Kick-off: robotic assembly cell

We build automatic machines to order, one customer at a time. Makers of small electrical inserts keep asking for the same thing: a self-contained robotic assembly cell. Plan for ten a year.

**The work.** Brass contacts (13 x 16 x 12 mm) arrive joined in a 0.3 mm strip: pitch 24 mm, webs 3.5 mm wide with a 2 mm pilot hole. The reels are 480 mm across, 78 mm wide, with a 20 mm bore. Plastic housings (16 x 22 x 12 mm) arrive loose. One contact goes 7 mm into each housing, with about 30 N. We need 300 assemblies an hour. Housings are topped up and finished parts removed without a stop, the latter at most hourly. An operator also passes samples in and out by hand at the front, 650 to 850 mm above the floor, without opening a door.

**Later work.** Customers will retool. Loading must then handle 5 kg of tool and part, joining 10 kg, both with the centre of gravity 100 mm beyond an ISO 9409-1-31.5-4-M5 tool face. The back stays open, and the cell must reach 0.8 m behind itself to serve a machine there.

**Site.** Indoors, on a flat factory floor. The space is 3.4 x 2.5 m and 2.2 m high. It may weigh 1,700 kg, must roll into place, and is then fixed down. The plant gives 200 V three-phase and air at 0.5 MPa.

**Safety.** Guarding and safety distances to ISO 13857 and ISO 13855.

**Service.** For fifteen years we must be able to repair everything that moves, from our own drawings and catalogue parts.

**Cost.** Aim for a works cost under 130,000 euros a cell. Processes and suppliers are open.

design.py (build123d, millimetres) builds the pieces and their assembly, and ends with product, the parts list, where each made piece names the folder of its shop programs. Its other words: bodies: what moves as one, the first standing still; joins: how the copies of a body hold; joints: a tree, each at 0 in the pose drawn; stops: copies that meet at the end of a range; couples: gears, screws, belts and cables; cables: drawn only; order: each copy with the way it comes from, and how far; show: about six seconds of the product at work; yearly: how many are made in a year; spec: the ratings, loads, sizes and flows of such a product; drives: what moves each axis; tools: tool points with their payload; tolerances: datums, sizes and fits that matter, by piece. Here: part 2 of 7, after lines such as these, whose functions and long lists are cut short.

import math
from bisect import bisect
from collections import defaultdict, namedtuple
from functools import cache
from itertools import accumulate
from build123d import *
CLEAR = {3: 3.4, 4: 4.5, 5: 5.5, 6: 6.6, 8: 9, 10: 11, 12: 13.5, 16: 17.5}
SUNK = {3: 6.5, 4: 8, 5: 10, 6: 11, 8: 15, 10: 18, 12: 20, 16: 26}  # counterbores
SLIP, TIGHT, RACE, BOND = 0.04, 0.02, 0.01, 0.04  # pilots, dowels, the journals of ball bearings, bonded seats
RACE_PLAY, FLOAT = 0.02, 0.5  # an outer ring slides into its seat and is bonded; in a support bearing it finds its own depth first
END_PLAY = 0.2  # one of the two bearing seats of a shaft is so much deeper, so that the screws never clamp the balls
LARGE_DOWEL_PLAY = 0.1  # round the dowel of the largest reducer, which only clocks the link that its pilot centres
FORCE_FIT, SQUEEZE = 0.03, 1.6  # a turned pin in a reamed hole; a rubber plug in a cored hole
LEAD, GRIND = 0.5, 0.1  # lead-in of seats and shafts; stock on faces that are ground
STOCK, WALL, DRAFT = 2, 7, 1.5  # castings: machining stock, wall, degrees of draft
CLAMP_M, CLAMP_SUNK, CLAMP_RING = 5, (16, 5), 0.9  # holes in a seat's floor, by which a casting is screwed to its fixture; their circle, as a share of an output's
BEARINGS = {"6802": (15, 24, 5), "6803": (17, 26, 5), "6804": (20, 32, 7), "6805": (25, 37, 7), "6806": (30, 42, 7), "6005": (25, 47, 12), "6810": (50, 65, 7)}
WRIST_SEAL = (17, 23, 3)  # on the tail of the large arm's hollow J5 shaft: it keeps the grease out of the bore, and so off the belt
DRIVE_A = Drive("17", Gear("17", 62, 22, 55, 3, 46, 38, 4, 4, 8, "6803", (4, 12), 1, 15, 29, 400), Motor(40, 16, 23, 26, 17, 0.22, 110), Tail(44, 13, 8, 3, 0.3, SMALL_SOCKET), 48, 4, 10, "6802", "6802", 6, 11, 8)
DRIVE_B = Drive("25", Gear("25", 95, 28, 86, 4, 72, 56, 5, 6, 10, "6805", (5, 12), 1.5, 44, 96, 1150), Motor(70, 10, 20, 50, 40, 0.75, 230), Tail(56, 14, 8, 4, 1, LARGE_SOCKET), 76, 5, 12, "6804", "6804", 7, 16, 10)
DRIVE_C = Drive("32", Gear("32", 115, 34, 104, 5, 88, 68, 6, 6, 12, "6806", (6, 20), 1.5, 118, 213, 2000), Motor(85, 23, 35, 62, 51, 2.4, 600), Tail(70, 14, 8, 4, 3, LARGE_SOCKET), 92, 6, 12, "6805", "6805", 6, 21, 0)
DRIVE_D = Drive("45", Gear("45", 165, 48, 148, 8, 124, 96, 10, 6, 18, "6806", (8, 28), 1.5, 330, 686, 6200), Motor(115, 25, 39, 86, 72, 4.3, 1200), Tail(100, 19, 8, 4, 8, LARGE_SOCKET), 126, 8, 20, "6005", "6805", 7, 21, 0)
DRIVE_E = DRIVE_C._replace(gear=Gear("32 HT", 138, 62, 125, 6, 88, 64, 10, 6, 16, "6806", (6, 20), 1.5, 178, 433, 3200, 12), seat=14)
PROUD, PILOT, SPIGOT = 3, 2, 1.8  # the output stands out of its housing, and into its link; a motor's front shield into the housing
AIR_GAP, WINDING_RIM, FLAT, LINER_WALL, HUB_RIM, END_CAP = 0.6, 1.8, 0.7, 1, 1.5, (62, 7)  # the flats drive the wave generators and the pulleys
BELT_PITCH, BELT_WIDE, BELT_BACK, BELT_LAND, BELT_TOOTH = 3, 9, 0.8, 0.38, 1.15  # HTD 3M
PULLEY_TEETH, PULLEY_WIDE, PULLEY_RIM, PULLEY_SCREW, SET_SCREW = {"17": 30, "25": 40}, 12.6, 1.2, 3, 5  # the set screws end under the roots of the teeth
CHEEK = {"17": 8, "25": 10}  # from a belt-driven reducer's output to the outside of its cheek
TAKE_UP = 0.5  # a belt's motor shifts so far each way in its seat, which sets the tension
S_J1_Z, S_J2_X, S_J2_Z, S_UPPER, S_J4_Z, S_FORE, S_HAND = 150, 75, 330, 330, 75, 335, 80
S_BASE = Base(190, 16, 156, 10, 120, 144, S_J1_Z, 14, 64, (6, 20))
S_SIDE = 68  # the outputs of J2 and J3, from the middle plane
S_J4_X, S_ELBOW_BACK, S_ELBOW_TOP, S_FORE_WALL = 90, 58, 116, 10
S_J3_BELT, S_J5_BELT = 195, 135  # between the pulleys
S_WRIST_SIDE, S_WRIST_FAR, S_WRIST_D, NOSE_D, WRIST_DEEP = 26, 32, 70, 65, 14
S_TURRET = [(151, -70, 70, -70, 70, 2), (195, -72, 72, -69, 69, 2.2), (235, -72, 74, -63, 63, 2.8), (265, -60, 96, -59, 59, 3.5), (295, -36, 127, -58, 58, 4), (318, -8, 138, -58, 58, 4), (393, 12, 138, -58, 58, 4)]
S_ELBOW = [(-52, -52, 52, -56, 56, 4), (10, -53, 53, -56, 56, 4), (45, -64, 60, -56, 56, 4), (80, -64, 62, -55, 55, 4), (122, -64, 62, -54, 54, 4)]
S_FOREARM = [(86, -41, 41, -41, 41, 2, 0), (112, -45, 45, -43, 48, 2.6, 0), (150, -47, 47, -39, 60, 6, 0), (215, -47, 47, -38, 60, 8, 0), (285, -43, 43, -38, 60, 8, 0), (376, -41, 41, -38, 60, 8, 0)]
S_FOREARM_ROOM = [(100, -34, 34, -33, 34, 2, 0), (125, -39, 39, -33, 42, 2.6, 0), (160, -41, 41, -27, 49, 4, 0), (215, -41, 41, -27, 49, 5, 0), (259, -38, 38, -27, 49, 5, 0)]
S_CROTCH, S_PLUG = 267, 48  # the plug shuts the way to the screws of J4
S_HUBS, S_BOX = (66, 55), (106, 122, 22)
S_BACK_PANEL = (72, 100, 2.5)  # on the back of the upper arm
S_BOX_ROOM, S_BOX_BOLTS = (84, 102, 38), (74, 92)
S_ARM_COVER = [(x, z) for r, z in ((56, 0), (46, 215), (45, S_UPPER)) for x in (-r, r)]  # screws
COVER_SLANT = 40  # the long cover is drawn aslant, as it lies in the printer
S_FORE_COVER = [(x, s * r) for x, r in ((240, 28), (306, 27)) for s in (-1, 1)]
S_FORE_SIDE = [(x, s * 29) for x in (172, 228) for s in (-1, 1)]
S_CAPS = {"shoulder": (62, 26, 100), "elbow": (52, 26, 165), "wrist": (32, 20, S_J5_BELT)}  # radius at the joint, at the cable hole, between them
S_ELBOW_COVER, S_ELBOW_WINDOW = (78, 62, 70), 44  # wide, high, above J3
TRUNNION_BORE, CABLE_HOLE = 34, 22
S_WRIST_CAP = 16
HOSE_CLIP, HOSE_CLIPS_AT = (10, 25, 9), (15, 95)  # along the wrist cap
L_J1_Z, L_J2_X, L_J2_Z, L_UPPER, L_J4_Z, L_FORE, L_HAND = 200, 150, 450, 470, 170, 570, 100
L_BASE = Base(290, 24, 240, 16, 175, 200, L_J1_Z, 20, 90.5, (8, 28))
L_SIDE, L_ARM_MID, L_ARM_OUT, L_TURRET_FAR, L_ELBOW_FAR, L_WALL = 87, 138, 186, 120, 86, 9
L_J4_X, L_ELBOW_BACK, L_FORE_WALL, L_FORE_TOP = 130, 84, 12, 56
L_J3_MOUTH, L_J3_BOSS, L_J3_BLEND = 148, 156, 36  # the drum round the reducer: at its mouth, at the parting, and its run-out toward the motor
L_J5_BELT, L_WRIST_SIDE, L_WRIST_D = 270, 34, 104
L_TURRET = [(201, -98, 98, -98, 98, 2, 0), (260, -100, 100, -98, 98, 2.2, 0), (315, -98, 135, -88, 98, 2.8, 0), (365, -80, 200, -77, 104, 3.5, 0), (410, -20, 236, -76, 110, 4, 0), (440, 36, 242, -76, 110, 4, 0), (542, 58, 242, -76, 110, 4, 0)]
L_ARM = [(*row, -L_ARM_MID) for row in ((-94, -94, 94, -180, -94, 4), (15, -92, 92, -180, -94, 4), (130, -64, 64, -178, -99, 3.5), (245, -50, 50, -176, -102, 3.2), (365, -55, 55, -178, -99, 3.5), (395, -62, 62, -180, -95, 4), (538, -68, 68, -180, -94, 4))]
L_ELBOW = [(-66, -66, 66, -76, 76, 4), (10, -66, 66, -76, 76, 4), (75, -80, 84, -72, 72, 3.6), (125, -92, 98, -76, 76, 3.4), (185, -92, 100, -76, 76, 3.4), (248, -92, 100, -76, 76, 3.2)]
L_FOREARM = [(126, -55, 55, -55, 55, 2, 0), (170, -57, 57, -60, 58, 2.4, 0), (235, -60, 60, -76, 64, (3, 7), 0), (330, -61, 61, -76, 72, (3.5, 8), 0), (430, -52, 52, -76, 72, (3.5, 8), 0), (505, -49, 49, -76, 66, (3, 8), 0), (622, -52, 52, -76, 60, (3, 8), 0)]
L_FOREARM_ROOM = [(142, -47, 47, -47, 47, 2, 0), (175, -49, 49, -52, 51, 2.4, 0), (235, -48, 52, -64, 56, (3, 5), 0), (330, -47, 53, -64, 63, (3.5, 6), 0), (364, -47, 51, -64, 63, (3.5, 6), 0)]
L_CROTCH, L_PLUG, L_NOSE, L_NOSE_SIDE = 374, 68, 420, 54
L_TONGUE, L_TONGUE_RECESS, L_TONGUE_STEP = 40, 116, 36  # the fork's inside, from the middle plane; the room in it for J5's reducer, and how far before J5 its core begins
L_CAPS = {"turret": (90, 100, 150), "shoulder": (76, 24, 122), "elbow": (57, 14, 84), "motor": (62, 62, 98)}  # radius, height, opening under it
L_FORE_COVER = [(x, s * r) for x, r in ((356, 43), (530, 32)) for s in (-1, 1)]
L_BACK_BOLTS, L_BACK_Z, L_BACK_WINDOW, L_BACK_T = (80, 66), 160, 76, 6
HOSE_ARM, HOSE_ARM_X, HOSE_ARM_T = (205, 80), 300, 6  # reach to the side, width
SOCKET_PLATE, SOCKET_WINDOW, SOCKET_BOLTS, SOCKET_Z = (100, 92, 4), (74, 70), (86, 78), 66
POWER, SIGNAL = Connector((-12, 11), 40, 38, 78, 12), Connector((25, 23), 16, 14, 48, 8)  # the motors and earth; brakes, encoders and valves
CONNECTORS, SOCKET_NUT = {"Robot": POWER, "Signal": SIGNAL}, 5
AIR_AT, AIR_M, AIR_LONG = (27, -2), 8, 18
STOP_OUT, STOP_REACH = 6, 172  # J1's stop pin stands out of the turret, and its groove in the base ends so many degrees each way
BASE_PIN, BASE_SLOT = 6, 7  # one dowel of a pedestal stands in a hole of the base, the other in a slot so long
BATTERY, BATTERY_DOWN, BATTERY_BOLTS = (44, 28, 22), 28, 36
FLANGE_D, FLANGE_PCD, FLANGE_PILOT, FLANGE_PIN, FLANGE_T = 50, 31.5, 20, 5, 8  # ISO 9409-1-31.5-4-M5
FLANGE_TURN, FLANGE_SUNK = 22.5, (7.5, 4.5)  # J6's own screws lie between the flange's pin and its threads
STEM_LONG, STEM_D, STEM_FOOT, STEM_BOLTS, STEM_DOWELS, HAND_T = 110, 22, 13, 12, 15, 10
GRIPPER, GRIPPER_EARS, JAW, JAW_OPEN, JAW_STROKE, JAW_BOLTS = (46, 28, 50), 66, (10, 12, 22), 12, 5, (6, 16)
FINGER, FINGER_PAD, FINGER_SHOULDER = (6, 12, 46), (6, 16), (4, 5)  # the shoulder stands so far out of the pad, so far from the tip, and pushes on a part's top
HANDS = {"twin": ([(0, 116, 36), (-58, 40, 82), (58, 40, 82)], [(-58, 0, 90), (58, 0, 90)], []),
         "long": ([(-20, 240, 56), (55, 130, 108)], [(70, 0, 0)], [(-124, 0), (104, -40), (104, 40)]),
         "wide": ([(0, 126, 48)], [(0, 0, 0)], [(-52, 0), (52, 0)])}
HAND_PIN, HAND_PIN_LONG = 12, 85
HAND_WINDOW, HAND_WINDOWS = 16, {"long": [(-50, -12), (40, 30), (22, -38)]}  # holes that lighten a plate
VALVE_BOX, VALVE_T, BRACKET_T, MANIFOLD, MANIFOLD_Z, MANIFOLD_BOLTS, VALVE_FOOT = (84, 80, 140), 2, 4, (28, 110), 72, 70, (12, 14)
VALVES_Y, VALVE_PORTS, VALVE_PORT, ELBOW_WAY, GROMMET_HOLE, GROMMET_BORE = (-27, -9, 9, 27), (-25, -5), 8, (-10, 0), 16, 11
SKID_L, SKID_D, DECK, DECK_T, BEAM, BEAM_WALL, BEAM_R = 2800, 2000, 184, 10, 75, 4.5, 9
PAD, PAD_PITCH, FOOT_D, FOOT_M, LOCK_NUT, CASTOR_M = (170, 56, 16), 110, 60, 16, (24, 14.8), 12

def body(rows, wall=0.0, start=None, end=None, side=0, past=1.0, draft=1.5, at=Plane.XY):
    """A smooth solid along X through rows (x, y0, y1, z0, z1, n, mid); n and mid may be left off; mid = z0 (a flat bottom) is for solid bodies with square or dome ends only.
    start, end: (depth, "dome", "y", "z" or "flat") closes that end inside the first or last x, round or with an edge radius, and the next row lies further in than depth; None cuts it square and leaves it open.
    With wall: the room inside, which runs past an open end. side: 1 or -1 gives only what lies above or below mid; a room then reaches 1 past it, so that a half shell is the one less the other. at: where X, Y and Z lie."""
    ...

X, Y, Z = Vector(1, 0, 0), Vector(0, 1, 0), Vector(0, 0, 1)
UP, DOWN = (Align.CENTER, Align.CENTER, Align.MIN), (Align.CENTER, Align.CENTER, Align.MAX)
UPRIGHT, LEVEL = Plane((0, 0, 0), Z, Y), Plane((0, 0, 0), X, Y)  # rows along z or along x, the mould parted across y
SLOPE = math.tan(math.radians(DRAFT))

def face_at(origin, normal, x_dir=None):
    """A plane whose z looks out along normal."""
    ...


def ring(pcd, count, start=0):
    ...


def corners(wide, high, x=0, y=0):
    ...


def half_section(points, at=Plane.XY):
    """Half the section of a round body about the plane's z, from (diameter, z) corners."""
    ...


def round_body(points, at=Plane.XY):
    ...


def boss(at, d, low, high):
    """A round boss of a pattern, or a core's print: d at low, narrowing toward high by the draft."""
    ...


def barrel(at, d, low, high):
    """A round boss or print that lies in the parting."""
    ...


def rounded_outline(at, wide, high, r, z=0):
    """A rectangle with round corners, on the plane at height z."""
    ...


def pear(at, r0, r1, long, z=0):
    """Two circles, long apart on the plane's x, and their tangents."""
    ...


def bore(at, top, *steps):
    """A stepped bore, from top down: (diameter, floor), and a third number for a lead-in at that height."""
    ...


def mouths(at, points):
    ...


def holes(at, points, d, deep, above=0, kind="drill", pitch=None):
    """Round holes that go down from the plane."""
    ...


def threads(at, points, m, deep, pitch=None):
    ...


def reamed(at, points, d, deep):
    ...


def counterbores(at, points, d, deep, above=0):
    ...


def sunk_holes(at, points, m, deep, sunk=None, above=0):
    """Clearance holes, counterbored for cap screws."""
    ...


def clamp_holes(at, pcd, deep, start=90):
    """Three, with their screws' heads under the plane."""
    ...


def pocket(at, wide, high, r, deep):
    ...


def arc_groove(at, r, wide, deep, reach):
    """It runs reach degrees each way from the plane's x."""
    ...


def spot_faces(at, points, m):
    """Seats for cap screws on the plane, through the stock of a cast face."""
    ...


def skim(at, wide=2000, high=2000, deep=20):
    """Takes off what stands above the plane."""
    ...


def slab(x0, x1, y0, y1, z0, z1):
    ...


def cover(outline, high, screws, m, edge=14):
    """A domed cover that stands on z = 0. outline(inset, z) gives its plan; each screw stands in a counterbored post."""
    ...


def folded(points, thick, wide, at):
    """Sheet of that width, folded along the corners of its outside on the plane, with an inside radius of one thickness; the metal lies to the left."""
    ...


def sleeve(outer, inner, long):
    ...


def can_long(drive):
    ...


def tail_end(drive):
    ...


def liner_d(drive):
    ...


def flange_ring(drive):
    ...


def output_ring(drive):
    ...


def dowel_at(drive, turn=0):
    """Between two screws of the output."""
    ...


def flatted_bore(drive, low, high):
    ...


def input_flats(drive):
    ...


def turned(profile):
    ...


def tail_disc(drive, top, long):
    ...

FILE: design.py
def encoder_disc(drive):
    return tail_disc(drive, -can_long(drive) - drive.tail.brake, drive.tail.encoder)


def socket_mouth(socket, fit):
    """One corner is cut off, as the key."""
    x, y = socket.high / 2 - 0.8 + fit, socket.wide / 2 - 0.8 + fit
    return Face(Wire.make_polygon([(*point, socket.long) for point in ((-x, -y), (x, -y), (x, y - 1.5), (x - 1.5, y), (-x, y))]))


def drive_socket(socket):
    """It stands on the can's back, over the lead hole, and within the can's diameter."""
    with BuildPart() as part:
        Box(socket.high, socket.wide, socket.long, align=UP)
        extrude(socket_mouth(socket, 0), socket.long - 2, dir=-Z, mode=Mode.SUBTRACT)
    return part.part


def drive_plug(socket):
    """Its lead leaves at the back or at the side."""
    with BuildPart() as part:
        with Locations((0, 0, socket.long)):
            Box(socket.high, socket.wide, socket.long - 1, align=UP)
        extrude(socket_mouth(socket, TIGHT / 2), socket.long - 2.5, dir=-Z)
    return part.part


def liner(d, long):
    """A steel tube that keeps the cables off a spinning hollow shaft."""
    return sleeve(d, d - 2 * LINER_WALL, long)


def liner_long(drive):
    return drive.gear.long + tail_end(drive)


def drive_liner(drive):
    return liner(liner_d(drive), liner_long(drive))


def hub_profile(drive):
    """It carries the liner in the output."""
    seat, hole = BEARINGS[drive.gear.nose][1], liner_d(drive) + BOND
    return [(hole, -0.3), (seat + 2.8, -0.3), (seat + 2.8, -HUB_RIM), (seat - RACE_PLAY, -HUB_RIM), (seat - RACE_PLAY, -4.2), (seat - 0.6, -4.5), (hole + 0.6, -4.5), (hole, -4.2)]


WRIST_LINER_IN, WRIST_LINER_D = 10, 13  # how deep it is bonded in the large wrist


def make_wrist_liner():
    return liner(WRIST_LINER_D, WRIST_LINER_IN + DRIVE_B.gear.long + input_flats(DRIVE_B)[1][1] + 1)


def make_end_cap():
    d, wide = END_CAP
    return turned([(0, -wide), (d - 1, -wide), (d + 0.1, 0.6 - wide), (d + 0.1, 0), (d - 4, 0), (d - 4, 2 - wide), (0, 2 - wide)])


def pitch_r(drive):
    return PULLEY_TEETH[drive.name] * BELT_PITCH / (2 * math.pi)


def pulley(drive):
    """Its one flange lies outside on a motor and inside on a reducer: the belt slides onto that one from the side."""
    r = pitch_r(drive) - BELT_LAND
    with BuildPart() as part:
        with BuildSketch():
            Circle(r)
            with PolarLocations(r, PULLEY_TEETH[drive.name]):
                Circle(BELT_TOOTH + 0.05, mode=Mode.SUBTRACT)
        extrude(amount=PULLEY_WIDE)
        Cylinder(r + 2.2, PULLEY_RIM, align=UP)
        flatted_bore(drive, 0, PULLEY_WIDE)
        threads(face_at((r, 0, PULLEY_WIDE / 2), X), [(0, 0)], PULLEY_SCREW, r)
    return part.part


def belt(drive, apart):
    """Drawn by its back; the teeth are left off."""
    r = pitch_r(drive)
    with BuildPart() as part:
        with BuildSketch(Plane.XY.offset((PULLEY_WIDE - BELT_WIDE) / 2)):
            with Locations((apart / 2, 0)):
                SlotCenterToCenter(apart, 2 * (r + BELT_BACK))
                SlotCenterToCenter(apart, 2 * (r - BELT_LAND), mode=Mode.SUBTRACT)
        extrude(amount=BELT_WIDE)
    return part.part


# ---------------------------------------------------------------- what a link has where it meets a drive; at is the output face, looking out


def motor_seat(at, drive, mouth, play=TAKE_UP):
    """The seat of a motor's flange, which lies at z = 0."""
    seat = -drive.flange
    bore(at, mouth + 6, *([(drive.gear.od + 1 + 2 * play, seat)] if mouth > seat else []), (drive.can + 2 * play, seat - drive.seat - 4, seat))
    threads(at.offset(seat), flange_ring(drive), drive.gear.screw, drive.seat + 1)


def drive_seat(at, drive):
    motor_seat(at.offset(-drive.gear.long), drive, drive.gear.long - PROUD, 0)


def seat_block(at, drive, r):
    """The metal that a casting keeps round a drive's seat."""
    return boss(at, 2 * r, -drive.gear.long - drive.flange - drive.seat, 10)


def seat_core(at, drive, out=30):
    """The core through that seat, and its print."""
    step, big = -drive.gear.long - drive.flange + STOCK, drive.gear.od + 1 - 2 * STOCK
    small = drive.can - 2 * STOCK - 1
    return round_body([(0, step - drive.seat - 6), (small, step - drive.seat - 6), (small, step), (big, step), (big - 2 * SLOPE * (out - step), out), (0, out)], at)


def output_seat(at, drive, thick, centre, sunk=False):
    """The pilot, cable hole, dowel hole and screw holes of the link that an output carries."""
    back = Plane(at.origin, at.x_dir, -at.z_dir)
    bore(back, PILOT + 1, (drive.gear.out_d, 0, PILOT), *centre)
    reamed(back, [(x, -y) for x, y in dowel_at(drive)], drive.gear.dowel[0] + (LARGE_DOWEL_PLAY if drive is DRIVE_D else RACE_PLAY), thick + STOCK + 1)
    if sunk:
        sunk_holes(at.offset(thick), output_ring(drive), drive.gear.out_screw, thick)
    else:
        holes(back, output_ring(drive), CLEAR[drive.gear.out_screw], thick + 1)


def belted_output_seat(at, drive):
    big, wide = BEARINGS[drive.bearing][1:]
    output_seat(at, drive, CHEEK[drive.name], [(big + RACE_PLAY, -wide - END_PLAY, 0), (big - 3, -CHEEK[drive.name] - 1)], True)


def reducer_seat(at, drive, mouth, deep, *behind):
    """The seat of a belt-driven reducer, centred on its outside; behind: further steps of the bore."""
    bore(at, mouth + 1, (drive.gear.od, -drive.gear.long, mouth), *behind)
    threads(at.offset(-drive.gear.long), flange_ring(drive), drive.gear.screw, deep)


def bearing_seat(at, name, deep):
    big, wide = BEARINGS[name][1:]
    bore(at, 1, (big + RACE_PLAY, -wide - FLOAT, 0), (big - 5, -deep))


def trunnion(at, name, hollow, wall):
    """The pin of a support cheek, which stands on the plane."""
    d, _, wide = BEARINGS[name]
    revolve(half_section([(0, 0), (d + 3, 0), (d + 3, PILOT), (d + RACE, PILOT), (d + RACE, PILOT + wide - LEAD), (d - 2 * LEAD, PILOT + wide), (0, PILOT + wide)], at), Axis(at.origin, at.z_dir))
    bore(at, PILOT + wide, (hollow, -wall - 0.5))


# ---------------------------------------------------------------- bases: each casting is its skin less its room, both with stock, and is then machined


def socket_face(size):
    return face_at((-size.back, 0, SOCKET_Z), -X, -Y)


def j1_face(size):
    return face_at((0, 0, size.top), -Z)


def base_pins(size):
    return [(0, s * (size.foot / 2 - 7)) for s in (-1, 1)]


def stop_pin_hole(size):
    """In the turret's foot."""
    d, long = size.stop_pin
    reamed(j1_face(size).offset(-PROUD), [(size.stop_r, 0)], d - TIGHT, long - STOP_OUT + 1)


def base_casting(size):
    top, r, high = size.top + PILOT + STOCK, size.top_d / 2, 2 * SOCKET_Z - 6
    low, wall = size.foot * 0.44, WALL + (size.bolt > 10) * 2
    back, wide = face_at((-size.back / 2 - STOCK - 2, 0, 0), Z), SOCKET_PLATE[0] + 30
    foot = Solid.make_loft([rounded_outline(Plane.XY, size.foot - inset, size.foot - inset, 20, z) for z, inset in ((-STOCK, 0), (size.thick + 1, 1.5))], True)
    box = Solid.make_loft([rounded_outline(back, size.back - inset, wide - inset, 12, z) for z, inset in ((-STOCK, 0), (high - 6, 5), (high, 16))], True)
    trunk = body([(size.thick - 4, -low, low, -low, low, 2.6), (top * 0.45, -low + 7, low - 7, -low + 7, low - 7, 2.2), (top, -r, r, -r, r, 2)], draft=0, at=UPRIGHT)
    ceiling = size.top - size.deck - STOCK
    hollow = round_body([(0, -30), (2 * (low - wall) - 4, -30), (2 * (low - wall), -STOCK), (2 * (r - wall), ceiling - 5), (2 * (r - wall - 5), ceiling), (0, ceiling)])
    bay = Solid.make_loft([rounded_outline(back, size.back - 2 * wall - 10 - inset, wide - 2 * wall - inset, 8, z) for z, inset in ((-30, 4), (-STOCK, 0), (high - wall, 6))], True)
    return foot.fuse(box, trunk), hollow.fuse(bay)


def base(size, drive):
    skin, room = base_casting(size)
    with BuildPart() as part:
        add(skin)
        add(room, mode=Mode.SUBTRACT)
        skim(face_at((0, 0, 0), -Z))
        skim(Plane.XY.offset(size.top + PILOT))
        skim(socket_face(size))
        output_seat(j1_face(size), drive, size.deck, [(CABLE_HOLE, -size.deck - STOCK - 1)])
        spot_faces(j1_face(size).offset(size.deck), output_ring(drive), drive.gear.out_screw)
        clamp_holes(Plane.XY.offset(size.top), CLAMP_RING * drive.gear.out_pcd, size.deck + STOCK + 1, -90)
        arc_groove(Plane.XY.offset(size.top + PILOT), size.stop_r, size.stop_pin[0] + 2, STOP_OUT, STOP_REACH)
        holes(face_at((0, 0, 0), -Z), corners(size.bolts, size.bolts), CLEAR[size.bolt], size.thick + 1)
        counterbores(Plane.XY.offset(size.thick), corners(size.bolts, size.bolts), SUNK[size.bolt], 0.5, 2)
        hole, slot = mouths(face_at((0, 0, 0), -Z), base_pins(size))
        reamed(hole, [(0, 0)], BASE_PIN + 0.05, 10)
        pocket(slot, BASE_PIN + 0.05, BASE_SLOT, 2.5, 9)
        pocket(socket_face(size), *SOCKET_WINDOW, 8, 17)
        threads(socket_face(size), corners(*SOCKET_BOLTS), 4, 14)
    return part.part


def make_small_base():
    return base(S_BASE, DRIVE_C)


def make_large_base():
    return base(L_BASE, DRIVE_D)


BATTERY_HOLES = [(s * BATTERY_BOLTS / 2, -BATTERY_DOWN) for s in (-1, 1)]


def make_socket_plate():
    wide, high, thick = SOCKET_PLATE
    with BuildPart() as part:
        extrude(Face(rounded_outline(Plane.XY, wide, high, 5)), thick, dir=Z)
        holes(Plane.XY.offset(thick), corners(*SOCKET_BOLTS), CLEAR[4], thick)
        for socket in (POWER, SIGNAL):
            holes(Plane.XY.offset(thick), [socket.at], socket.m + 0.4, thick)
        threads(Plane.XY.offset(thick), [AIR_AT], AIR_M, thick, 1)
        holes(Plane.XY.offset(thick), [(0, -BATTERY_DOWN)], 6, thick)  # the battery's lead
        threads(Plane.XY.offset(thick), BATTERY_HOLES, 3, thick)
    return part.part


def panel_socket(c):
    """A ring nut holds it from behind the plate."""
    return turned([(0, -12), (c.m, -12), (c.m, 0), (c.m + 4, 0), (c.m + 4, 4), (c.nose, 4), (c.nose, 20), (0, 20)])


def cable_plug(c):
    return turned([(c.nose, 8), (c.m + 5, 8), (c.m + 5, 28), (c.m, 30), (c.m, c.long - 12), (c.cable + 5, c.long), (c.cable, c.long), (c.cable, 20), (c.nose, 20)])


def make_robot_socket():
    return panel_socket(POWER)


def make_signal_socket():
    return panel_socket(SIGNAL)


def make_robot_socket_nut():
    return sleeve(POWER.m + 6, POWER.m, SOCKET_NUT)


def make_signal_socket_nut():
    return sleeve(SIGNAL.m + 4, SIGNAL.m, SOCKET_NUT)


def make_robot_plug():
    return cable_plug(POWER)


def make_signal_plug():
    return cable_plug(SIGNAL)


def make_air_fitting():
    return turned([(4, -12), (AIR_M - 1, -12), (AIR_M - 1, -6), (AIR_M, -6), (AIR_M, 0), (13, 0), (13, AIR_LONG - 3), (10, AIR_LONG), (6, AIR_LONG), (6, 2), (4, 2)])


def make_battery_box():
    with BuildPart() as part:
        extrude(Face(rounded_outline(Plane.XY, *BATTERY[:2], 3)), BATTERY[2], dir=Z)
        sunk_holes(Plane.XY.offset(BATTERY[2]), [(x, 0) for x, _ in BATTERY_HOLES], 3, BATTERY[2], BATTERY[2] - 4)
    return part.part


# ---------------------------------------------------------------- small arm: the turret about J1, the upper arm about J2, the elbow about J3, the forearm about J4
S_J2 = face_at((S_J2_X, S_SIDE, S_J2_Z), Y)
S_J2_FAR = face_at((S_J2_X, 4 - S_SIDE, S_J2_Z), -Y)
S_J3, S_J3_FAR = face_at((0, S_SIDE, 0), Y), face_at((0, 4 - S_SIDE, 0), -Y)
S_J4 = face_at((S_J4_X, 0, S_J4_Z), X)
S_MOTOR_Z = S_UPPER - S_J3_BELT
S_CHEEK_OUT = S_SIDE + CHEEK["25"]
S_ARM_FACE = Plane((0, S_CHEEK_OUT, 0), Z, Y)  # x runs up the arm
S_SUPPORT_FACE = Plane((0, -S_CHEEK_OUT, 0), Z, -Y)
S_ELBOW_FACE = face_at((-S_ELBOW_BACK, 0, S_ELBOW_COVER[2]), -X)
S_ELBOW_SCREWS = corners(S_ELBOW_COVER[0] - 18, S_ELBOW_COVER[1] - 18)
S_J5_Y = S_WRIST_SIDE + DRIVE_A.gear.long
S_FORK_OUT, S_FORK_FAR = S_J5_Y + CHEEK["17"], S_WRIST_FAR + PILOT
S_J5_MOTOR = face_at((S_FORE - S_J5_BELT, S_FORK_OUT - DRIVE_A.shield, 0), Y, Z)
S_FORK_FACE, S_FORK_SUPPORT_T = face_at((0, S_FORK_OUT, 0), Y), 8
S_J6_X, L_J6_X = S_HAND - FLANGE_T, L_HAND - FLANGE_T


def small_turret_casting():
    ends = dict(end=(63, "z"), at=UPRIGHT)
    skin = body(S_TURRET, **ends).fuse(boss(S_J2, 134, -S_SIDE, -PILOT), boss(S_J2_FAR, 134, 4 - S_SIDE, STOCK))
    room = body(S_TURRET, WALL, **ends).cut(seat_block(S_J2, DRIVE_C, 72), seat_block(j1_face(S_BASE), DRIVE_C, 80))
    return skin, room.fuse(seat_core(S_J2, DRIVE_C), seat_core(j1_face(S_BASE), DRIVE_C), boss(S_J2_FAR, 56, -20, 30))


def make_small_turret():
    skin, room = small_turret_casting()
    with BuildPart() as part:
        add(skin)
        add(room, mode=Mode.SUBTRACT)
        skim(j1_face(S_BASE).offset(-PROUD))
        skim(S_J2.offset(-4), 140, 140)
        skim(S_J2_FAR, 140, 140)
        drive_seat(j1_face(S_BASE), DRIVE_C)
        stop_pin_hole(S_BASE)
        drive_seat(S_J2, DRIVE_C)
        bearing_seat(S_J2_FAR, "6810", 16)
    return part.part


S_BOX_ROOT, S_BOX_FAR, S_BOX_TAPER = 4, 2 * (S_SIDE - PILOT) + 12 + STOCK, 6  # the box's two ends, from the cheek's outside, and how much it narrows
S_BOX_SLOPE = S_BOX_TAPER / 2 / (S_BOX_FAR - S_BOX_ROOT)
S_BOX_BACK = Plane((S_BOX_SLOPE * (S_CHEEK_OUT - S_BOX_ROOT) - S_BOX[0] / 2, 0, S_MOTOR_Z), (-S_BOX_SLOPE, 1, 0), (-1, -S_BOX_SLOPE, 0))


def small_upper_arm_casting():
    wide, long, r = S_BOX
    at, far = Plane((0, S_CHEEK_OUT, S_MOTOR_Z), X, Y), S_BOX_FAR
    cheek = Solid.make_loft([pear(S_ARM_FACE, S_HUBS[0] - inset, S_HUBS[1] - inset, S_UPPER, z) for z, inset in ((STOCK, 0), (-7, 0.3), (-10, 3))], True)
    box = Solid.make_loft([rounded_outline(at, wide - inset, long - inset, r, z) for z, inset in ((-S_BOX_ROOT, 0), (-far, S_BOX_TAPER))], True)
    pads = [boss(face_at((0, S_SIDE + 2, z), -Y), drive.gear.out_d + 12, 0, 6) for z, drive in ((0, DRIVE_C), (S_UPPER, DRIVE_B))]
    floor = -DRIVE_B.shield - DRIVE_B.flange - DRIVE_B.seat
    room = Solid.make_loft([rounded_outline(at, S_BOX_ROOM[0] + out, S_BOX_ROOM[1] + out, S_BOX_ROOM[2], z) for z, out in ((floor, 0), (-far - 10, 5))], True)
    return cheek.fuse(box, *pads), room


def make_small_upper_arm():
    skin, room = small_upper_arm_casting()
    joint = face_at((0, PILOT - S_SIDE, S_MOTOR_Z), -Y)
    with BuildPart() as part:
        add(skin)
        add(room, mode=Mode.SUBTRACT)
        skim(S_ARM_FACE)
        skim(joint)
        for z in (0, S_UPPER):
            skim(face_at((0, S_SIDE - PILOT, z), -Y), 110, 110, 3)
        output_seat(S_J3, DRIVE_C, CHEEK["25"], [(CABLE_HOLE, -CHEEK["25"] - 1)])
        belted_output_seat(face_at((0, S_SIDE, S_UPPER), Y), DRIVE_B)
        motor_seat(face_at((0, S_SIDE, S_MOTOR_Z), Y), DRIVE_B, DRIVE_B.shield)
        threads(joint, corners(*S_BOX_BOLTS), 6, 18)
        threads(S_ARM_FACE, [(z, x) for x, z in S_ARM_COVER], 4, 13)
    return part.part


def cap_screws(name):
    r0, r1, long = S_CAPS[name]
    return [(8 - r0, 0), (long * 0.45, r0 * 0.55 + r1 * 0.45 - 7), (long * 0.45, 7 - r0 * 0.55 - r1 * 0.45)]


S_CAP_FACES = {"shoulder": S_SUPPORT_FACE, "elbow": Plane((0, -S_CHEEK_OUT, S_UPPER), -Z, -Y), "wrist": Plane((S_FORE, -S_FORK_FAR - S_FORK_SUPPORT_T, 0), -X, -Y)}


def make_small_support_cheek():
    thick = S_CHEEK_OUT - S_SIDE + PILOT
    with BuildPart() as part:
        extrude(Face(pear(S_SUPPORT_FACE, *S_HUBS, S_UPPER)), thick, dir=Y)
        for z in (0, S_UPPER):
            trunnion(face_at((0, PILOT - S_SIDE, z), Y), "6810", TRUNNION_BORE, thick)
        sunk_holes(face_at((0, -S_CHEEK_OUT, S_MOTOR_Z), -Y), corners(*S_BOX_BOLTS), 6, thick)
        for name in ("shoulder", "elbow"):
            holes(S_CAP_FACES[name], [(S_CAPS[name][2], 0)], CABLE_HOLE, thick)
            threads(S_CAP_FACES[name], cap_screws(name), 4, thick)
    return part.part


ASLANT = Plane.XY.rotated((0, 0, COVER_SLANT))
S_COVER_SCREWS = [tuple(ASLANT.from_local_coords((z, x, 0)))[:2] for x, z in S_ARM_COVER]


def make_small_arm_cover():
    return cover(lambda inset, z: pear(ASLANT, S_HUBS[0] - 1 - inset, S_HUBS[1] - 1 - inset, S_UPPER, z), 20, S_COVER_SCREWS, 4)


def make_back_panel():
    with BuildPart() as part:
        extrude(Face(rounded_outline(Plane.XY, *S_BACK_PANEL[:2], 8)), S_BACK_PANEL[2], dir=Z)
        chamfer(part.edges().group_by(Axis.Z)[-1], 1)
    return part.part


def cable_cap(name, high):
    r0, r1, long = S_CAPS[name]
    return cover(lambda inset, z: pear(Plane.XY, r0 - inset, r1 - inset, long, z), high, cap_screws(name), 4, 10)


def make_shoulder_cap():
    return cable_cap("shoulder", 24)


def make_elbow_cap():
    return cable_cap("elbow", 22)


def make_wrist_cap():
    return cable_cap("wrist", S_WRIST_CAP)


def make_hose_clip():
    """Stuck on a wrist cap; the hand's tubes and lead lie side by side in it."""
    long, wide, high = HOSE_CLIP
    with BuildPart() as part:
        Box(long, wide, high, align=UP)
        add(slab(-long, long, 1.5 - wide / 2, wide / 2 - 1.5, 2, high - 1.5), mode=Mode.SUBTRACT)
    return part.part


def small_elbow_casting():
    ends = dict(start=(52, "z"), end=(34, "dome"), at=UPRIGHT)
    skin = body(S_ELBOW, **ends).fuse(boss(S_J3, 112, -S_SIDE, -PILOT), boss(S_J3_FAR, 112, 4 - S_SIDE, STOCK), barrel(S_J4, 80, -50, -PROUD + STOCK))
    keep = [boss(S_J3, 124, -DRIVE_B.gear.long - DRIVE_B.seat, 10), seat_block(S_J4, DRIVE_A, 38), slab(-90, 8 - S_ELBOW_BACK, -70, 70, 20, 130), slab(-90, 90, -70, 70, S_ELBOW_TOP - 10, 130)]
    step = STOCK - DRIVE_B.gear.long
    side = round_body([(0, -46), (END_CAP[0] - 2 * STOCK, -46), (END_CAP[0] - 2 * STOCK, step), (90, step), (87, 30), (0, 30)], S_J3)
    return skin, body(S_ELBOW, WALL, **ends).cut(*keep).fuse(side, boss(S_J3_FAR, 56, -22, 30), seat_core(S_J4, DRIVE_A), barrel(S_ELBOW_FACE, S_ELBOW_WINDOW, -14, 30))


VALVE_HOLES = [(VALVE_FOOT[0], s * VALVE_FOOT[1]) for s in (-1, 1)]


def make_small_elbow():
    skin, room = small_elbow_casting()
    with BuildPart() as part:
        add(skin)
        add(room, mode=Mode.SUBTRACT)
        for at in (S_J3.offset(-4), S_J3_FAR, S_J4.offset(-PROUD), S_ELBOW_FACE, Plane.XY.offset(S_ELBOW_TOP)):
            skim(at)
        reducer_seat(S_J3, DRIVE_B, -4, DRIVE_B.seat + 1, (END_CAP[0], -DRIVE_B.gear.long - END_CAP[1], -DRIVE_B.gear.long))
        bearing_seat(S_J3_FAR, "6810", 18)
        drive_seat(S_J4, DRIVE_A)
        threads(S_ELBOW_FACE, S_ELBOW_SCREWS, 4, 12)
        threads(Plane.XY.offset(S_ELBOW_TOP), VALVE_HOLES, 5, 11)
        holes(Plane.XY.offset(S_ELBOW_TOP), [ELBOW_WAY], GROMMET_HOLE, 12)
    return part.part


def make_elbow_cover():
    return cover(lambda inset, z: rounded_outline(Plane.XY, S_ELBOW_COVER[0] - 2 * inset, S_ELBOW_COVER[1] - 2 * inset, 14 - inset * 0.8, z), 12, S_ELBOW_SCREWS, 4, 8)


def fork_gap(start, rows):
    """The core between a forearm's cheeks, from start onward: (y, how far it is set back there)."""
    return Solid.make_loft([rounded_outline(face_at((start + 150, 0, 0), Y), 300 - 2 * inset, 170 - 2 * inset, 6, y) for y, inset in rows], True)


def small_forearm_casting():
    cheek = S_J5_Y - PILOT - STOCK
    room = body(S_FOREARM_ROOM, at=LEVEL).cut(boss(S_J5_MOTOR, 76, -DRIVE_A.flange - DRIVE_A.seat, 20))
    gap = fork_gap(S_CROTCH, ((-50, 1.4), (0, 0), (cheek - 8, 1), (cheek, 9)))
    return body(S_FOREARM, end=(41, "z"), draft=2.5, at=LEVEL), room.fuse(gap, barrel(face_at((S_CROTCH, 0, 0), X), S_PLUG, -14, 6), boss(S_J5_MOTOR, 44, -20, 35), boss(face_at((S_FORE - S_J5_BELT, -S_FORK_FAR, 0), -Y), 32, -12, 25))


def make_small_forearm():
    skin, room = small_forearm_casting()
    j4, far = face_at((S_J4_X, 0, 0), X), face_at((0, -S_FORK_FAR, 0), -Y)
    with BuildPart() as part:
        add(skin)
        add(room, mode=Mode.SUBTRACT)
        skim(face_at((S_J4_X - PILOT, 0, 0), -X))
        skim(S_FORK_FACE)
        skim(face_at((S_FORE - S_J5_BELT / 2, -S_FORK_FAR, 0), -Y), S_J5_BELT + 130)
        bore(face_at((S_FORE, S_J5_Y - PILOT - STOCK, 0), -Y), 1, (90, -STOCK))
        output_seat(j4, DRIVE_A, S_FORE_WALL, [(16, -S_FORE_WALL - 1)])
        belted_output_seat(face_at((S_FORE, S_J5_Y, 0), Y), DRIVE_A)
        motor_seat(S_J5_MOTOR, DRIVE_A, DRIVE_A.shield)
        threads(S_FORK_FACE, S_FORE_COVER, 4, 13)
        threads(far, S_FORE_SIDE, 4, 14)
    return part.part


def make_small_fork_support():
    at, (r0, r1, long) = S_CAP_FACES["wrist"], S_CAPS["wrist"]
    with BuildPart() as part:
        extrude(Face(pear(at, r0 + 3, 42, long + 10)), S_FORK_SUPPORT_T, dir=Y)
        trunnion(face_at((S_FORE, -S_FORK_FAR, 0), Y), "6804", 14, S_FORK_SUPPORT_T)
        sunk_holes(face_at((0, at.origin.Y, 0), -Y), S_FORE_SIDE, 4, S_FORK_SUPPORT_T)
        holes(at, [(long, 0)], CABLE_HOLE, S_FORK_SUPPORT_T)
        threads(at, cap_screws("wrist"), 4, S_FORK_SUPPORT_T)
    return part.part


def make_small_fork_cover():
    return cover(lambda inset, z: pear(Plane.XY.shift_origin((S_FORE - S_J5_BELT, 0, 0)), 39 - inset, 34 - inset, S_J5_BELT, z), 19, S_FORE_COVER, 4, 11)


def make_small_plug():
    return plug(S_PLUG)


def make_large_plug():
    return plug(L_PLUG)

def plug(d):
    return turned([(0, 3.5), (d + 4, 3.5), (d + 4, 1.2), (d + SQUEEZE, 1.2), (d + SQUEEZE, -4.5), (d - 1, -6), (d - 4, -6), (d - 4, 1.2), (0, 1.2)])


def wrist_casting(profile, j6_x):
    at, nose = face_at((0, 0, 0), X), j6_x - DRIVE_A.gear.long - DRIVE_A.flange + STOCK
    return round_body(profile, face_at((0, 0, 0), Y)).fuse(barrel(at, NOSE_D, 0, nose)), barrel(at, DRIVE_A.can - 2 * STOCK - 1, STOCK - WRIST_DEEP, nose + 45)


def wrist_nose(j6_x):
    at = face_at((j6_x - DRIVE_A.gear.long - DRIVE_A.flange, 0, 0), X)
    skim(at, 70, 70)
    bore(at, 1, (DRIVE_A.can, -at.origin.X - WRIST_DEEP, 0))
    threads(at, flange_ring(DRIVE_A), DRIVE_A.gear.screw, 10)


def small_wrist_casting():
    near, far = NOSE_D / 2 + 0.5, -S_WRIST_FAR - STOCK
    return wrist_casting([(0, near), (S_WRIST_D, near), (S_WRIST_D, -10), (S_WRIST_D - 12, far), (0, far)], S_J6_X)


def make_small_wrist():
    with BuildPart() as part:
        add(small_wrist_casting()[0])
        skim(face_at((0, S_WRIST_SIDE + PILOT, 0), Y))
        skim(face_at((0, -S_WRIST_FAR, 0), -Y))
        wrist_nose(S_J6_X)
        reducer_seat(face_at((0, S_J5_Y, 0), Y), DRIVE_A, PILOT - DRIVE_A.gear.long, 12)
        bearing_seat(face_at((0, -S_WRIST_FAR, 0), -Y), "6804", 14)
    return part.part


# ---------------------------------------------------------------- large arm: one-sided upper arm and fork
L_J2, L_J2_FAR = face_at((L_J2_X, -L_SIDE, L_J2_Z), -Y), face_at((L_J2_X, L_TURRET_FAR, L_J2_Z), Y)
L_J3, L_J3_FAR = face_at((0, -L_SIDE, 0), -Y), face_at((0, L_ELBOW_FAR, 0), Y)
L_J4 = face_at((L_J4_X, 0, L_J4_Z), X)
L_BACK = face_at((-L_ELBOW_BACK, 0, L_BACK_Z), -X, -Y)
L_ARM_HUBS = (("shoulder", 0, DRIVE_D, 20), ("elbow", L_UPPER, DRIVE_E, 16))  # cap, height, drive, wall on its output
L_J5_Y = L_WRIST_SIDE + DRIVE_B.gear.long
L_FORK_OUT = L_J5_Y + CHEEK["25"]
L_J5_MOTOR = face_at((L_FORE - L_J5_BELT, -L_J5_Y, 0), -Y, Z)
L_FORK_FACE = face_at((0, -L_FORK_OUT, 0), -Y)
HOSE_ARM_HOLES, HOSE_EYE = [(HOSE_ARM_X + s * 22, 0) for s in (-1, 1)], (HOSE_ARM_X + 5, 25 - HOSE_ARM[0])


def round_cap_screws(name):
    return ring(2 * L_CAPS[name][0] - 15, 4, 45)


def round_cap(name):
    r, high, _ = L_CAPS[name]
    return cover(lambda inset, z: Wire.make_circle(r - inset, Plane.XY.offset(z)), high, round_cap_screws(name), 4, min(high * 0.8, 28))


def make_turret_cap():
    return round_cap("turret")


def make_large_shoulder_cap():
    return round_cap("shoulder")


def make_large_elbow_cap():
    return round_cap("elbow")


def make_motor_cap():
    return round_cap("motor")


def large_turret_casting():
    ends = dict(end=(92, "z"), at=UPRIGHT)
    skin = body(L_TURRET, **ends).fuse(boss(L_J2, 196, -L_SIDE, -1), boss(L_J2_FAR, 193, -L_TURRET_FAR, STOCK))
    room = body(L_TURRET, L_WALL, **ends).cut(seat_block(L_J2, DRIVE_D, 104), seat_block(j1_face(L_BASE), DRIVE_D, 110))
    shoulder = boss(L_J2, DRIVE_D.can - 2 * STOCK - 1, -DRIVE_D.gear.long - DRIVE_D.flange - DRIVE_D.seat - 4, 40)  # the seat is cast thick, so that risers can feed it
    return skin, room.fuse(shoulder, seat_core(j1_face(L_BASE), DRIVE_D, 40), boss(L_J2_FAR, L_CAPS["turret"][2], -60, 40))


def make_large_turret():
    skin, room = large_turret_casting()
    with BuildPart() as part:
        add(skin)
        add(room, mode=Mode.SUBTRACT)
        skim(j1_face(L_BASE).offset(-PROUD))
        skim(L_J2.offset(-PROUD), 200, 200)
        skim(L_J2_FAR)
        drive_seat(j1_face(L_BASE), DRIVE_D)
        stop_pin_hole(L_BASE)
        drive_seat(L_J2, DRIVE_D)
        clamp_holes(L_J2.offset(-DRIVE_D.gear.long - DRIVE_D.flange), DRIVE_D.gear.pcd - 8, DRIVE_D.seat + 1, 0)
        threads(L_J2_FAR, round_cap_screws("turret"), 4, 12)
    return part.part


def large_upper_arm_casting():
    ends = dict(start=(94, "z"), end=(68, "z"), at=UPRIGHT)
    bosses, keep, prints = [], [], []
    for name, z, drive, thick in L_ARM_HUBS:
        inner, outer = face_at((0, PILOT - L_SIDE, z), Y), face_at((0, -L_ARM_OUT, z), -Y)
        bosses += [boss(inner, drive.gear.out_d + 26, -20, STOCK), boss(outer, 2 * L_CAPS[name][0] + 4, -24, STOCK)]
        keep.append(boss(inner, drive.gear.out_d + 20, -PILOT - thick - STOCK, 0))
        prints += [boss(outer, L_CAPS[name][2], -30, 35), boss(inner, 30, -30, 25)]
    return body(L_ARM, **ends).fuse(*bosses), body(L_ARM, WALL, **ends).cut(*keep).fuse(*prints)


def make_large_upper_arm():
    skin, room = large_upper_arm_casting()
    with BuildPart() as part:
        add(skin)
        add(room, mode=Mode.SUBTRACT)
        skim(face_at((0, PILOT - L_SIDE, 0), Y))
        skim(face_at((0, -L_ARM_OUT, 0), -Y))
        for name, z, drive, thick in L_ARM_HUBS:
            output_seat(face_at((0, -L_SIDE, z), -Y), drive, thick, [(TRUNNION_BORE, -thick - STOCK - 1)])
            spot_faces(face_at((0, -L_SIDE - thick, z), -Y), output_ring(drive), drive.gear.out_screw)
            clamp_holes(face_at((0, -L_SIDE, z), Y), CLAMP_RING * drive.gear.out_pcd, thick + STOCK + 1, -90)
            threads(face_at((0, -L_ARM_OUT, z), -Y), round_cap_screws(name), 4, 12)
    return part.part


def large_elbow_casting():
    ends = dict(start=(66, "z"), end=(50, "dome"), at=UPRIGHT)
    drum = round_body([(0, -L_SIDE - L_J3_BLEND), (L_J3_BOSS - L_J3_BLEND, -L_SIDE - L_J3_BLEND), (L_J3_BOSS, -L_SIDE), (L_J3_MOUTH, -1), (0, -1)], L_J3)
    skin = body(L_ELBOW, **ends).cut(slab(-120, -L_ELBOW_BACK - STOCK, -90, 90, 0, 260)).fuse(drum, boss(L_J3_FAR, 133, -L_ELBOW_FAR, STOCK), barrel(L_J4, 114, -60, -PROUD + STOCK))
    keep = [seat_block(L_J3.offset(-3), DRIVE_E, L_J3_MOUTH / 2 + 2), seat_block(L_J4, DRIVE_B, 56), slab(-120, 10 - L_ELBOW_BACK, -90, 90, 60, 260)]
    return skin, body(L_ELBOW, WALL, **ends).cut(*keep).fuse(seat_core(L_J3, DRIVE_E), seat_core(L_J4, DRIVE_B), boss(L_J3_FAR, L_CAPS["motor"][2], -40, 35), barrel(L_BACK, L_BACK_WINDOW, -16, 35))


def make_large_elbow():
    skin, room = large_elbow_casting()
    with BuildPart() as part:
        add(skin)
        add(room, mode=Mode.SUBTRACT)
        for at in (L_J3.offset(-PROUD), L_J3_FAR, L_J4.offset(-PROUD), L_BACK):
            skim(at)
        drive_seat(L_J3, DRIVE_E)
        drive_seat(L_J4, DRIVE_B)
        threads(L_J3_FAR, round_cap_screws("motor"), 4, 12)
        threads(L_BACK, corners(*L_BACK_BOLTS), 5, 14)
    return part.part


def make_grommet():
    return turned([(GROMMET_BORE, 2), (GROMMET_HOLE + 4, 2), (GROMMET_HOLE + 4, 0), (GROMMET_HOLE + 0.8, 0), (GROMMET_HOLE + 0.8, -5), (GROMMET_HOLE - 1, -6), (GROMMET_BORE, -6)])


BACK_VALVE = (-122, 10)  # the valve box's middle on the back plate


def make_back_plate():
    wide, high = (v + 22 for v in L_BACK_BOLTS)
    with BuildPart() as part:
        with BuildSketch():
            RectangleRounded(wide, high, 10)
            with Locations((BACK_VALVE[0] / 2 - 8, BACK_VALVE[1])):
                RectangleRounded(-BACK_VALVE[0] + 16, high + 2 * BACK_VALVE[1] - 16, 8)
        extrude(amount=L_BACK_T)
        holes(Plane.XY.offset(L_BACK_T), corners(*L_BACK_BOLTS), CLEAR[5], L_BACK_T)
        holes(Plane.XY.offset(L_BACK_T), [(0, 0)], GROMMET_HOLE, L_BACK_T)
        holes(Plane.XY.offset(L_BACK_T), [(BACK_VALVE[0], BACK_VALVE[1] + s * MANIFOLD_BOLTS / 2) for s in (-1, 1)], CLEAR[5], L_BACK_T)
    return part.part


def large_forearm_casting():
    room = body(L_FOREARM_ROOM, at=LEVEL).cut(boss(L_J5_MOTOR, 112, -DRIVE_B.flange - DRIVE_B.seat, 20))
    gap = fork_gap(L_CROTCH, ((-L_TONGUE, 1.2), (0, 0), (L_NOSE_SIDE - 12, 1.2), (L_NOSE_SIDE, 13)))
    beyond = fork_gap(L_NOSE, ((-20, 4.6), (0, 4), (85, 6.4)))
    recess = fork_gap(L_FORE - L_TONGUE_STEP, ((PILOT + STOCK - L_J5_Y, 1), (2 - L_TONGUE, 0)))
    return body(L_FOREARM, end=(52, "z"), draft=2.5, at=LEVEL), room.fuse(gap, beyond, recess, barrel(face_at((L_CROTCH, 0, 0), X), L_PLUG, -16, 6), boss(L_J5_MOTOR, 72, -24, 40))


def make_large_forearm():
    skin, room = large_forearm_casting()
    with BuildPart() as part:
        add(skin)
        add(room, mode=Mode.SUBTRACT)
        for at in (face_at((L_J4_X - PILOT, 0, 0), -X), L_FORK_FACE, Plane.XY.offset(L_FORE_TOP)):
            skim(at)
        bore(face_at((L_FORE, -L_TONGUE, 0), Y), 1, (L_TONGUE_RECESS, L_TONGUE + PILOT - L_J5_Y))
        output_seat(face_at((L_J4_X, 0, 0), X), DRIVE_B, L_FORE_WALL, [(CABLE_HOLE, -L_FORE_WALL - 1)])
        belted_output_seat(face_at((L_FORE, -L_J5_Y, 0), -Y), DRIVE_B)
        motor_seat(L_J5_MOTOR, DRIVE_B, DRIVE_B.shield)
        threads(L_FORK_FACE, L_FORE_COVER, 4, 15)
        holes(L_FORK_FACE, [(L_CROTCH - 17, 0)], 12, 29)  # the cable of J6 leaves between the belt's runs
        threads(Plane.XY.offset(L_FORE_TOP), HOSE_ARM_HOLES, 5, 12)
    return part.part


def make_large_fork_cover():
    return cover(lambda inset, z: pear(Plane.XY.shift_origin((L_FORE - L_J5_BELT, 0, 0)), 53 - inset, 42 - inset, L_J5_BELT, z), 26, L_FORE_COVER, 4)


def make_hose_arm():
    """Its eye holds the hand's tubes and lead clear of the wrist."""
    reach, wide = HOSE_ARM
    with BuildPart() as part:
        with BuildSketch() as plan:
            Polygon((HOSE_ARM_X - wide / 2, 22), (HOSE_ARM_X - wide / 2 + 10, -reach), (HOSE_ARM_X + wide / 2, -reach), (HOSE_ARM_X + wide / 2, 22), align=None)
            fillet(plan.vertices(), 10)
        extrude(amount=HOSE_ARM_T)
        holes(Plane.XY.offset(HOSE_ARM_T), HOSE_ARM_HOLES, CLEAR[5], HOSE_ARM_T)
        holes(Plane.XY.offset(HOSE_ARM_T), [HOSE_EYE], GROMMET_HOLE, HOSE_ARM_T)
    return part.part


def large_wrist_casting():
    near = -L_WRIST_SIDE - PILOT - STOCK
    return wrist_casting([(0, near), (L_WRIST_D, near), (L_WRIST_D, -16), (S_WRIST_D, 30), (S_WRIST_D - 12, 36), (0, 41)], L_J6_X)


def make_large_wrist():
    with BuildPart() as part:
        add(large_wrist_casting()[0])
        skim(face_at((0, -L_WRIST_SIDE - PILOT, 0), -Y))
        wrist_nose(L_J6_X)
        reducer_seat(face_at((0, -L_J5_Y, 0), -Y), DRIVE_B, PILOT - DRIVE_B.gear.long, 14, (WRIST_SEAL[1], -DRIVE_B.gear.long - WRIST_SEAL[2], -DRIVE_B.gear.long))
        reamed(face_at((0, -L_WRIST_SIDE, 0), -Y), [(0, 0)], WRIST_LINER_D + BOND, WRIST_LINER_IN + 4)
    return part.part


# ---------------------------------------------------------------- hands and their valves; z is the tool's axis
FLANGE_HOLES, FLANGE_PIN_AT, FLANGE_SCREWS = ring(FLANGE_PCD, 4, 45), [(FLANGE_PCD / 2, 0)], ring(DRIVE_A.gear.out_pcd, DRIVE_A.gear.out_count, FLANGE_TURN)
FLANGE_PROFILE = [(DRIVE_A.gear.out_d, -PILOT), (FLANGE_D, -PILOT), (FLANGE_D, FLANGE_T - LEAD), (FLANGE_D - 2 * LEAD, FLANGE_T), (FLANGE_PILOT + 2 * LEAD, FLANGE_T), (FLANGE_PILOT, FLANGE_T - LEAD), (FLANGE_PILOT, 0), (DRIVE_A.gear.out_d, 0)]
STEM_PROFILE = [(0, -4), (FLANGE_PILOT - SLIP - 2 * LEAD, -4), (FLANGE_PILOT - SLIP, LEAD - 4), (FLANGE_PILOT - SLIP, 0), (FLANGE_D - 4, 0), (FLANGE_D - 4, STEM_FOOT), (STEM_D, STEM_FOOT), (STEM_D, STEM_LONG), (0, STEM_LONG)]
STEM_HOLES, STEM_PINS = ring(STEM_BOLTS, 2), ring(STEM_DOWELS, 2, 90)
HAND_PIN_PROFILE = [(0, -HAND_T), (HAND_PIN - 3, -HAND_T), (HAND_PIN - 2 + FORCE_FIT, LEAD - HAND_T), (HAND_PIN - 2 + FORCE_FIT, 0), (HAND_PIN, 0), (HAND_PIN, HAND_PIN_LONG - 10), (HAND_PIN - 6, HAND_PIN_LONG), (0, HAND_PIN_LONG)]
GRIPPER_HOLES = [(s * GRIPPER_EARS / 2, 0) for s in (-1, 1)]
JAW_FACE = face_at((JAW[0] / 2, 0, 0), X)
JAW_HOLES = [(0, z) for z in JAW_BOLTS]


def make_tool_flange():
    with BuildPart() as part:
        revolve(half_section(FLANGE_PROFILE), Axis.Z)
        holes(Plane.XY.offset(FLANGE_T), FLANGE_SCREWS, CLEAR[4], FLANGE_T)
        counterbores(Plane.XY.offset(FLANGE_T), FLANGE_SCREWS, *FLANGE_SUNK)
        reamed(Plane.XY.offset(FLANGE_T), dowel_at(DRIVE_A, FLANGE_TURN), DRIVE_A.gear.dowel[0] + RACE_PLAY, FLANGE_T)
        threads(Plane.XY.offset(FLANGE_T), FLANGE_HOLES, 5, FLANGE_T)
        reamed(Plane.XY.offset(FLANGE_T), FLANGE_PIN_AT, FLANGE_PIN - TIGHT, FLANGE_T)
    return part.part


def make_hand_stem():
    with BuildPart() as part:
        revolve(half_section(STEM_PROFILE), Axis.Z)
        holes(face_at((0, 0, 0), -Z), FLANGE_HOLES, CLEAR[5], STEM_FOOT)
        threads(Plane.XY.offset(STEM_LONG), STEM_HOLES, 5, 14)
        reamed(Plane.XY.offset(STEM_LONG), STEM_PINS, 4 - TIGHT, 8)
        reamed(face_at((0, 0, 0), -Z), FLANGE_PIN_AT, FLANGE_PIN + 0.1, 8)
    return part.part


def hand_plate(name):
    lobes, grippers, pins = HANDS[name]
    top = Plane.XY.offset(HAND_T)
    with BuildPart() as part:
        with BuildSketch():
            for x, long, wide in lobes:
                with Locations((x, 0)):
                    RectangleRounded(long, wide, 8)
        extrude(amount=HAND_T)
        sunk_holes(top, STEM_HOLES, 5, HAND_T)
        reamed(top, STEM_PINS, 4.05, HAND_T)
        for x, y, turn in grippers:
            threads(Plane(Location((x, y, HAND_T), (0, 0, turn))), GRIPPER_HOLES, 5, HAND_T)
        if pins:
            reamed(top, pins, HAND_PIN - 2, HAND_T)
        if name in HAND_WINDOWS:
            holes(top, HAND_WINDOWS[name], HAND_WINDOW, HAND_T)
    return part.part


def make_twin_hand_plate():
    return hand_plate("twin")


def make_long_hand_plate():
    return hand_plate("long")


def make_wide_hand_plate():
    return hand_plate("wide")


def make_hand_pin():
    return turned(HAND_PIN_PROFILE)


def make_gripper_body():
    long, wide, high = GRIPPER
    with BuildPart() as part:
        extrude(Face(rounded_outline(Plane.XY, long, wide, 3)), high, dir=Z)
        extrude(Face(rounded_outline(Plane.XY, GRIPPER_EARS + 12, wide, 3)), 6, dir=Z)
        holes(Plane.XY.offset(6), GRIPPER_HOLES, CLEAR[5], 6)
        for wide, low, top in ((JAW[1] + 4.1, high - 8.05, high - 3.95), (JAW[1] + 0.1, high - 5, high)):  # the jaws' guide
            add(slab(-JAW_OPEN - JAW[0] / 2, JAW_OPEN + JAW[0] / 2, -wide / 2, wide / 2, low, top), mode=Mode.SUBTRACT)
        add(slab(JAW_STROKE + JAW[0] / 2 - JAW_OPEN, JAW_OPEN - JAW_STROKE - JAW[0] / 2, -10, 10, high - 9, high))
    return part.part


def make_gripper_jaw():
    with BuildPart() as part:
        add(slab(-JAW[0] / 2, JAW[0] / 2, -JAW[1] / 2, JAW[1] / 2, -8, JAW[2]))
        add(slab(-JAW[0] / 2, JAW[0] / 2, -JAW[1] / 2 - 2, JAW[1] / 2 + 2, -8, -4))
        threads(JAW_FACE, JAW_HOLES, 4, JAW[0])
    return part.part


def make_finger():
    thick, wide, long = FINGER
    with BuildPart() as part:
        add(slab(0, thick, -wide / 2, wide / 2, 1, long))
        add(slab(-FINGER_PAD[0], 0, -wide / 2, wide / 2, long - FINGER_PAD[1], long))
        add(slab(-FINGER_PAD[0] - FINGER_SHOULDER[0], 0, -wide / 2, wide / 2, long - FINGER_PAD[1], long - FINGER_SHOULDER[1]))
        holes(face_at((thick, 0, 0), X), JAW_HOLES, CLEAR[4], thick)
    return part.part


VALVE_WALL = face_at((VALVE_BOX[0], 0, MANIFOLD_Z), X)  # the box stands on z = 0, open toward -x
MANIFOLD_HOLES = [(0, s * MANIFOLD_BOLTS / 2) for s in (-1, 1)]
MANIFOLD_SIDES = [Plane((VALVE_BOX[0] - BRACKET_T - MANIFOLD[0] / 2, s * (VALVE_BOX[1] / 2 - VALVE_T), MANIFOLD_Z), X, Y * s) for s in (-1, 1)]
VALVE_FACE = VALVE_BOX[0] - BRACKET_T - MANIFOLD[0] - 30  # leads and the air supply plug in here


def make_valve_bracket():
    deep, wide, high = VALVE_BOX
    with BuildPart() as part:
        folded([(0, 0), (deep, 0), (deep, high - 3 * VALVE_T)], BRACKET_T, wide - 2 * VALVE_T - 1, Plane.XZ)
        holes(Plane.XY.offset(BRACKET_T), [(x - 2, y) for x, y in VALVE_HOLES], CLEAR[5], BRACKET_T)
        holes(VALVE_WALL, MANIFOLD_HOLES, CLEAR[5], BRACKET_T)
    return part.part


def make_valve_hood():
    deep, wide, high = VALVE_BOX
    with BuildPart() as part:
        folded([(wide / 2, high), (-wide / 2, high), (-wide / 2, 1)], VALVE_T, deep, Plane.YZ.offset(deep / 2))
        holes(MANIFOLD_SIDES[0].offset(VALVE_T), MANIFOLD_HOLES, CLEAR[4], VALVE_T)
    return part.part


def make_valve_side():
    """Its origin lies between its two holes."""
    deep, _, high = VALVE_BOX
    x = MANIFOLD_SIDES[1].origin.X
    with BuildPart() as part:
        add(slab(-x, deep - x, MANIFOLD_Z - high + VALVE_T + 0.3, MANIFOLD_Z - 1, 0, VALVE_T))
        holes(Plane.XY.offset(VALVE_T), MANIFOLD_HOLES, CLEAR[4], VALVE_T)
    return part.part


def make_valve_manifold():
    (deep, wide, _), (thick, high) = VALVE_BOX, MANIFOLD
    front = deep - BRACKET_T
    with BuildPart() as part:
        add(slab(front - thick, front, VALVE_T - wide / 2, wide / 2 - VALVE_T, MANIFOLD_Z - high / 2, MANIFOLD_Z + high / 2))
        for y in VALVES_Y:  # each valve has two push-in ports
            add(slab(VALVE_FACE, front - thick, y - 8, y + 8, MANIFOLD_Z - 45, MANIFOLD_Z + 45))
            with Locations(*[face_at((VALVE_FACE, y, MANIFOLD_Z + z), -X) for z in VALVE_PORTS]):
                Cylinder(5.5, VALVE_FACE - VALVE_PORT, align=UP)
        threads(VALVE_WALL.offset(-BRACKET_T), MANIFOLD_HOLES, 5, 12)
        for side in MANIFOLD_SIDES:
            threads(side, MANIFOLD_HOLES, 4, 10)
    return part.part


# ---------------------------------------------------------------- skid
TAPS = []  # (x, y, z, thread) of every screw that goes down into the deck or a station's top


def tap_plate(at, wide, deep, thick):
    """Taps the holes of all that stands on this plate; at is the middle of its upper face, in the cell."""
    found = defaultdict(list)
    for x, y, z, m in TAPS:
        if abs(z - at[2]) < 0.1 and abs(x - at[0]) < wide / 2 and abs(y - at[1]) < deep / 2:
            found[m].append((x - at[0], y - at[1]))
    for m, points in found.items():
        threads(Plane.XY.offset(thick), points, m, thick)


def tube(size, wall, r, long):
    """Square tube along x, about its middle."""
    extrude(Face(rounded_outline(Plane.YZ, size, size, r, -long / 2), [rounded_outline(Plane.YZ, size - 2 * wall, size - 2 * wall, r - wall, -long / 2)]), long, dir=X)


def edge_beam(long, feet):
    """Mitred at both ends; its outside looks toward -y."""
    with BuildPart() as part:
        tube(BEAM, BEAM_WALL, BEAM_R, long)
        for s in (-1, 1):
            split(bisect_by=Plane((s * long / 2, -BEAM / 2, 0), z_dir=(-s, -1, 0)), keep=Keep.TOP)
        holes(face_at((0, 0, -BEAM / 2), -Z), [(place - long / 2, 0) for place, _ in feet], FOOT_M + 2, BEAM_WALL)
    return part.part
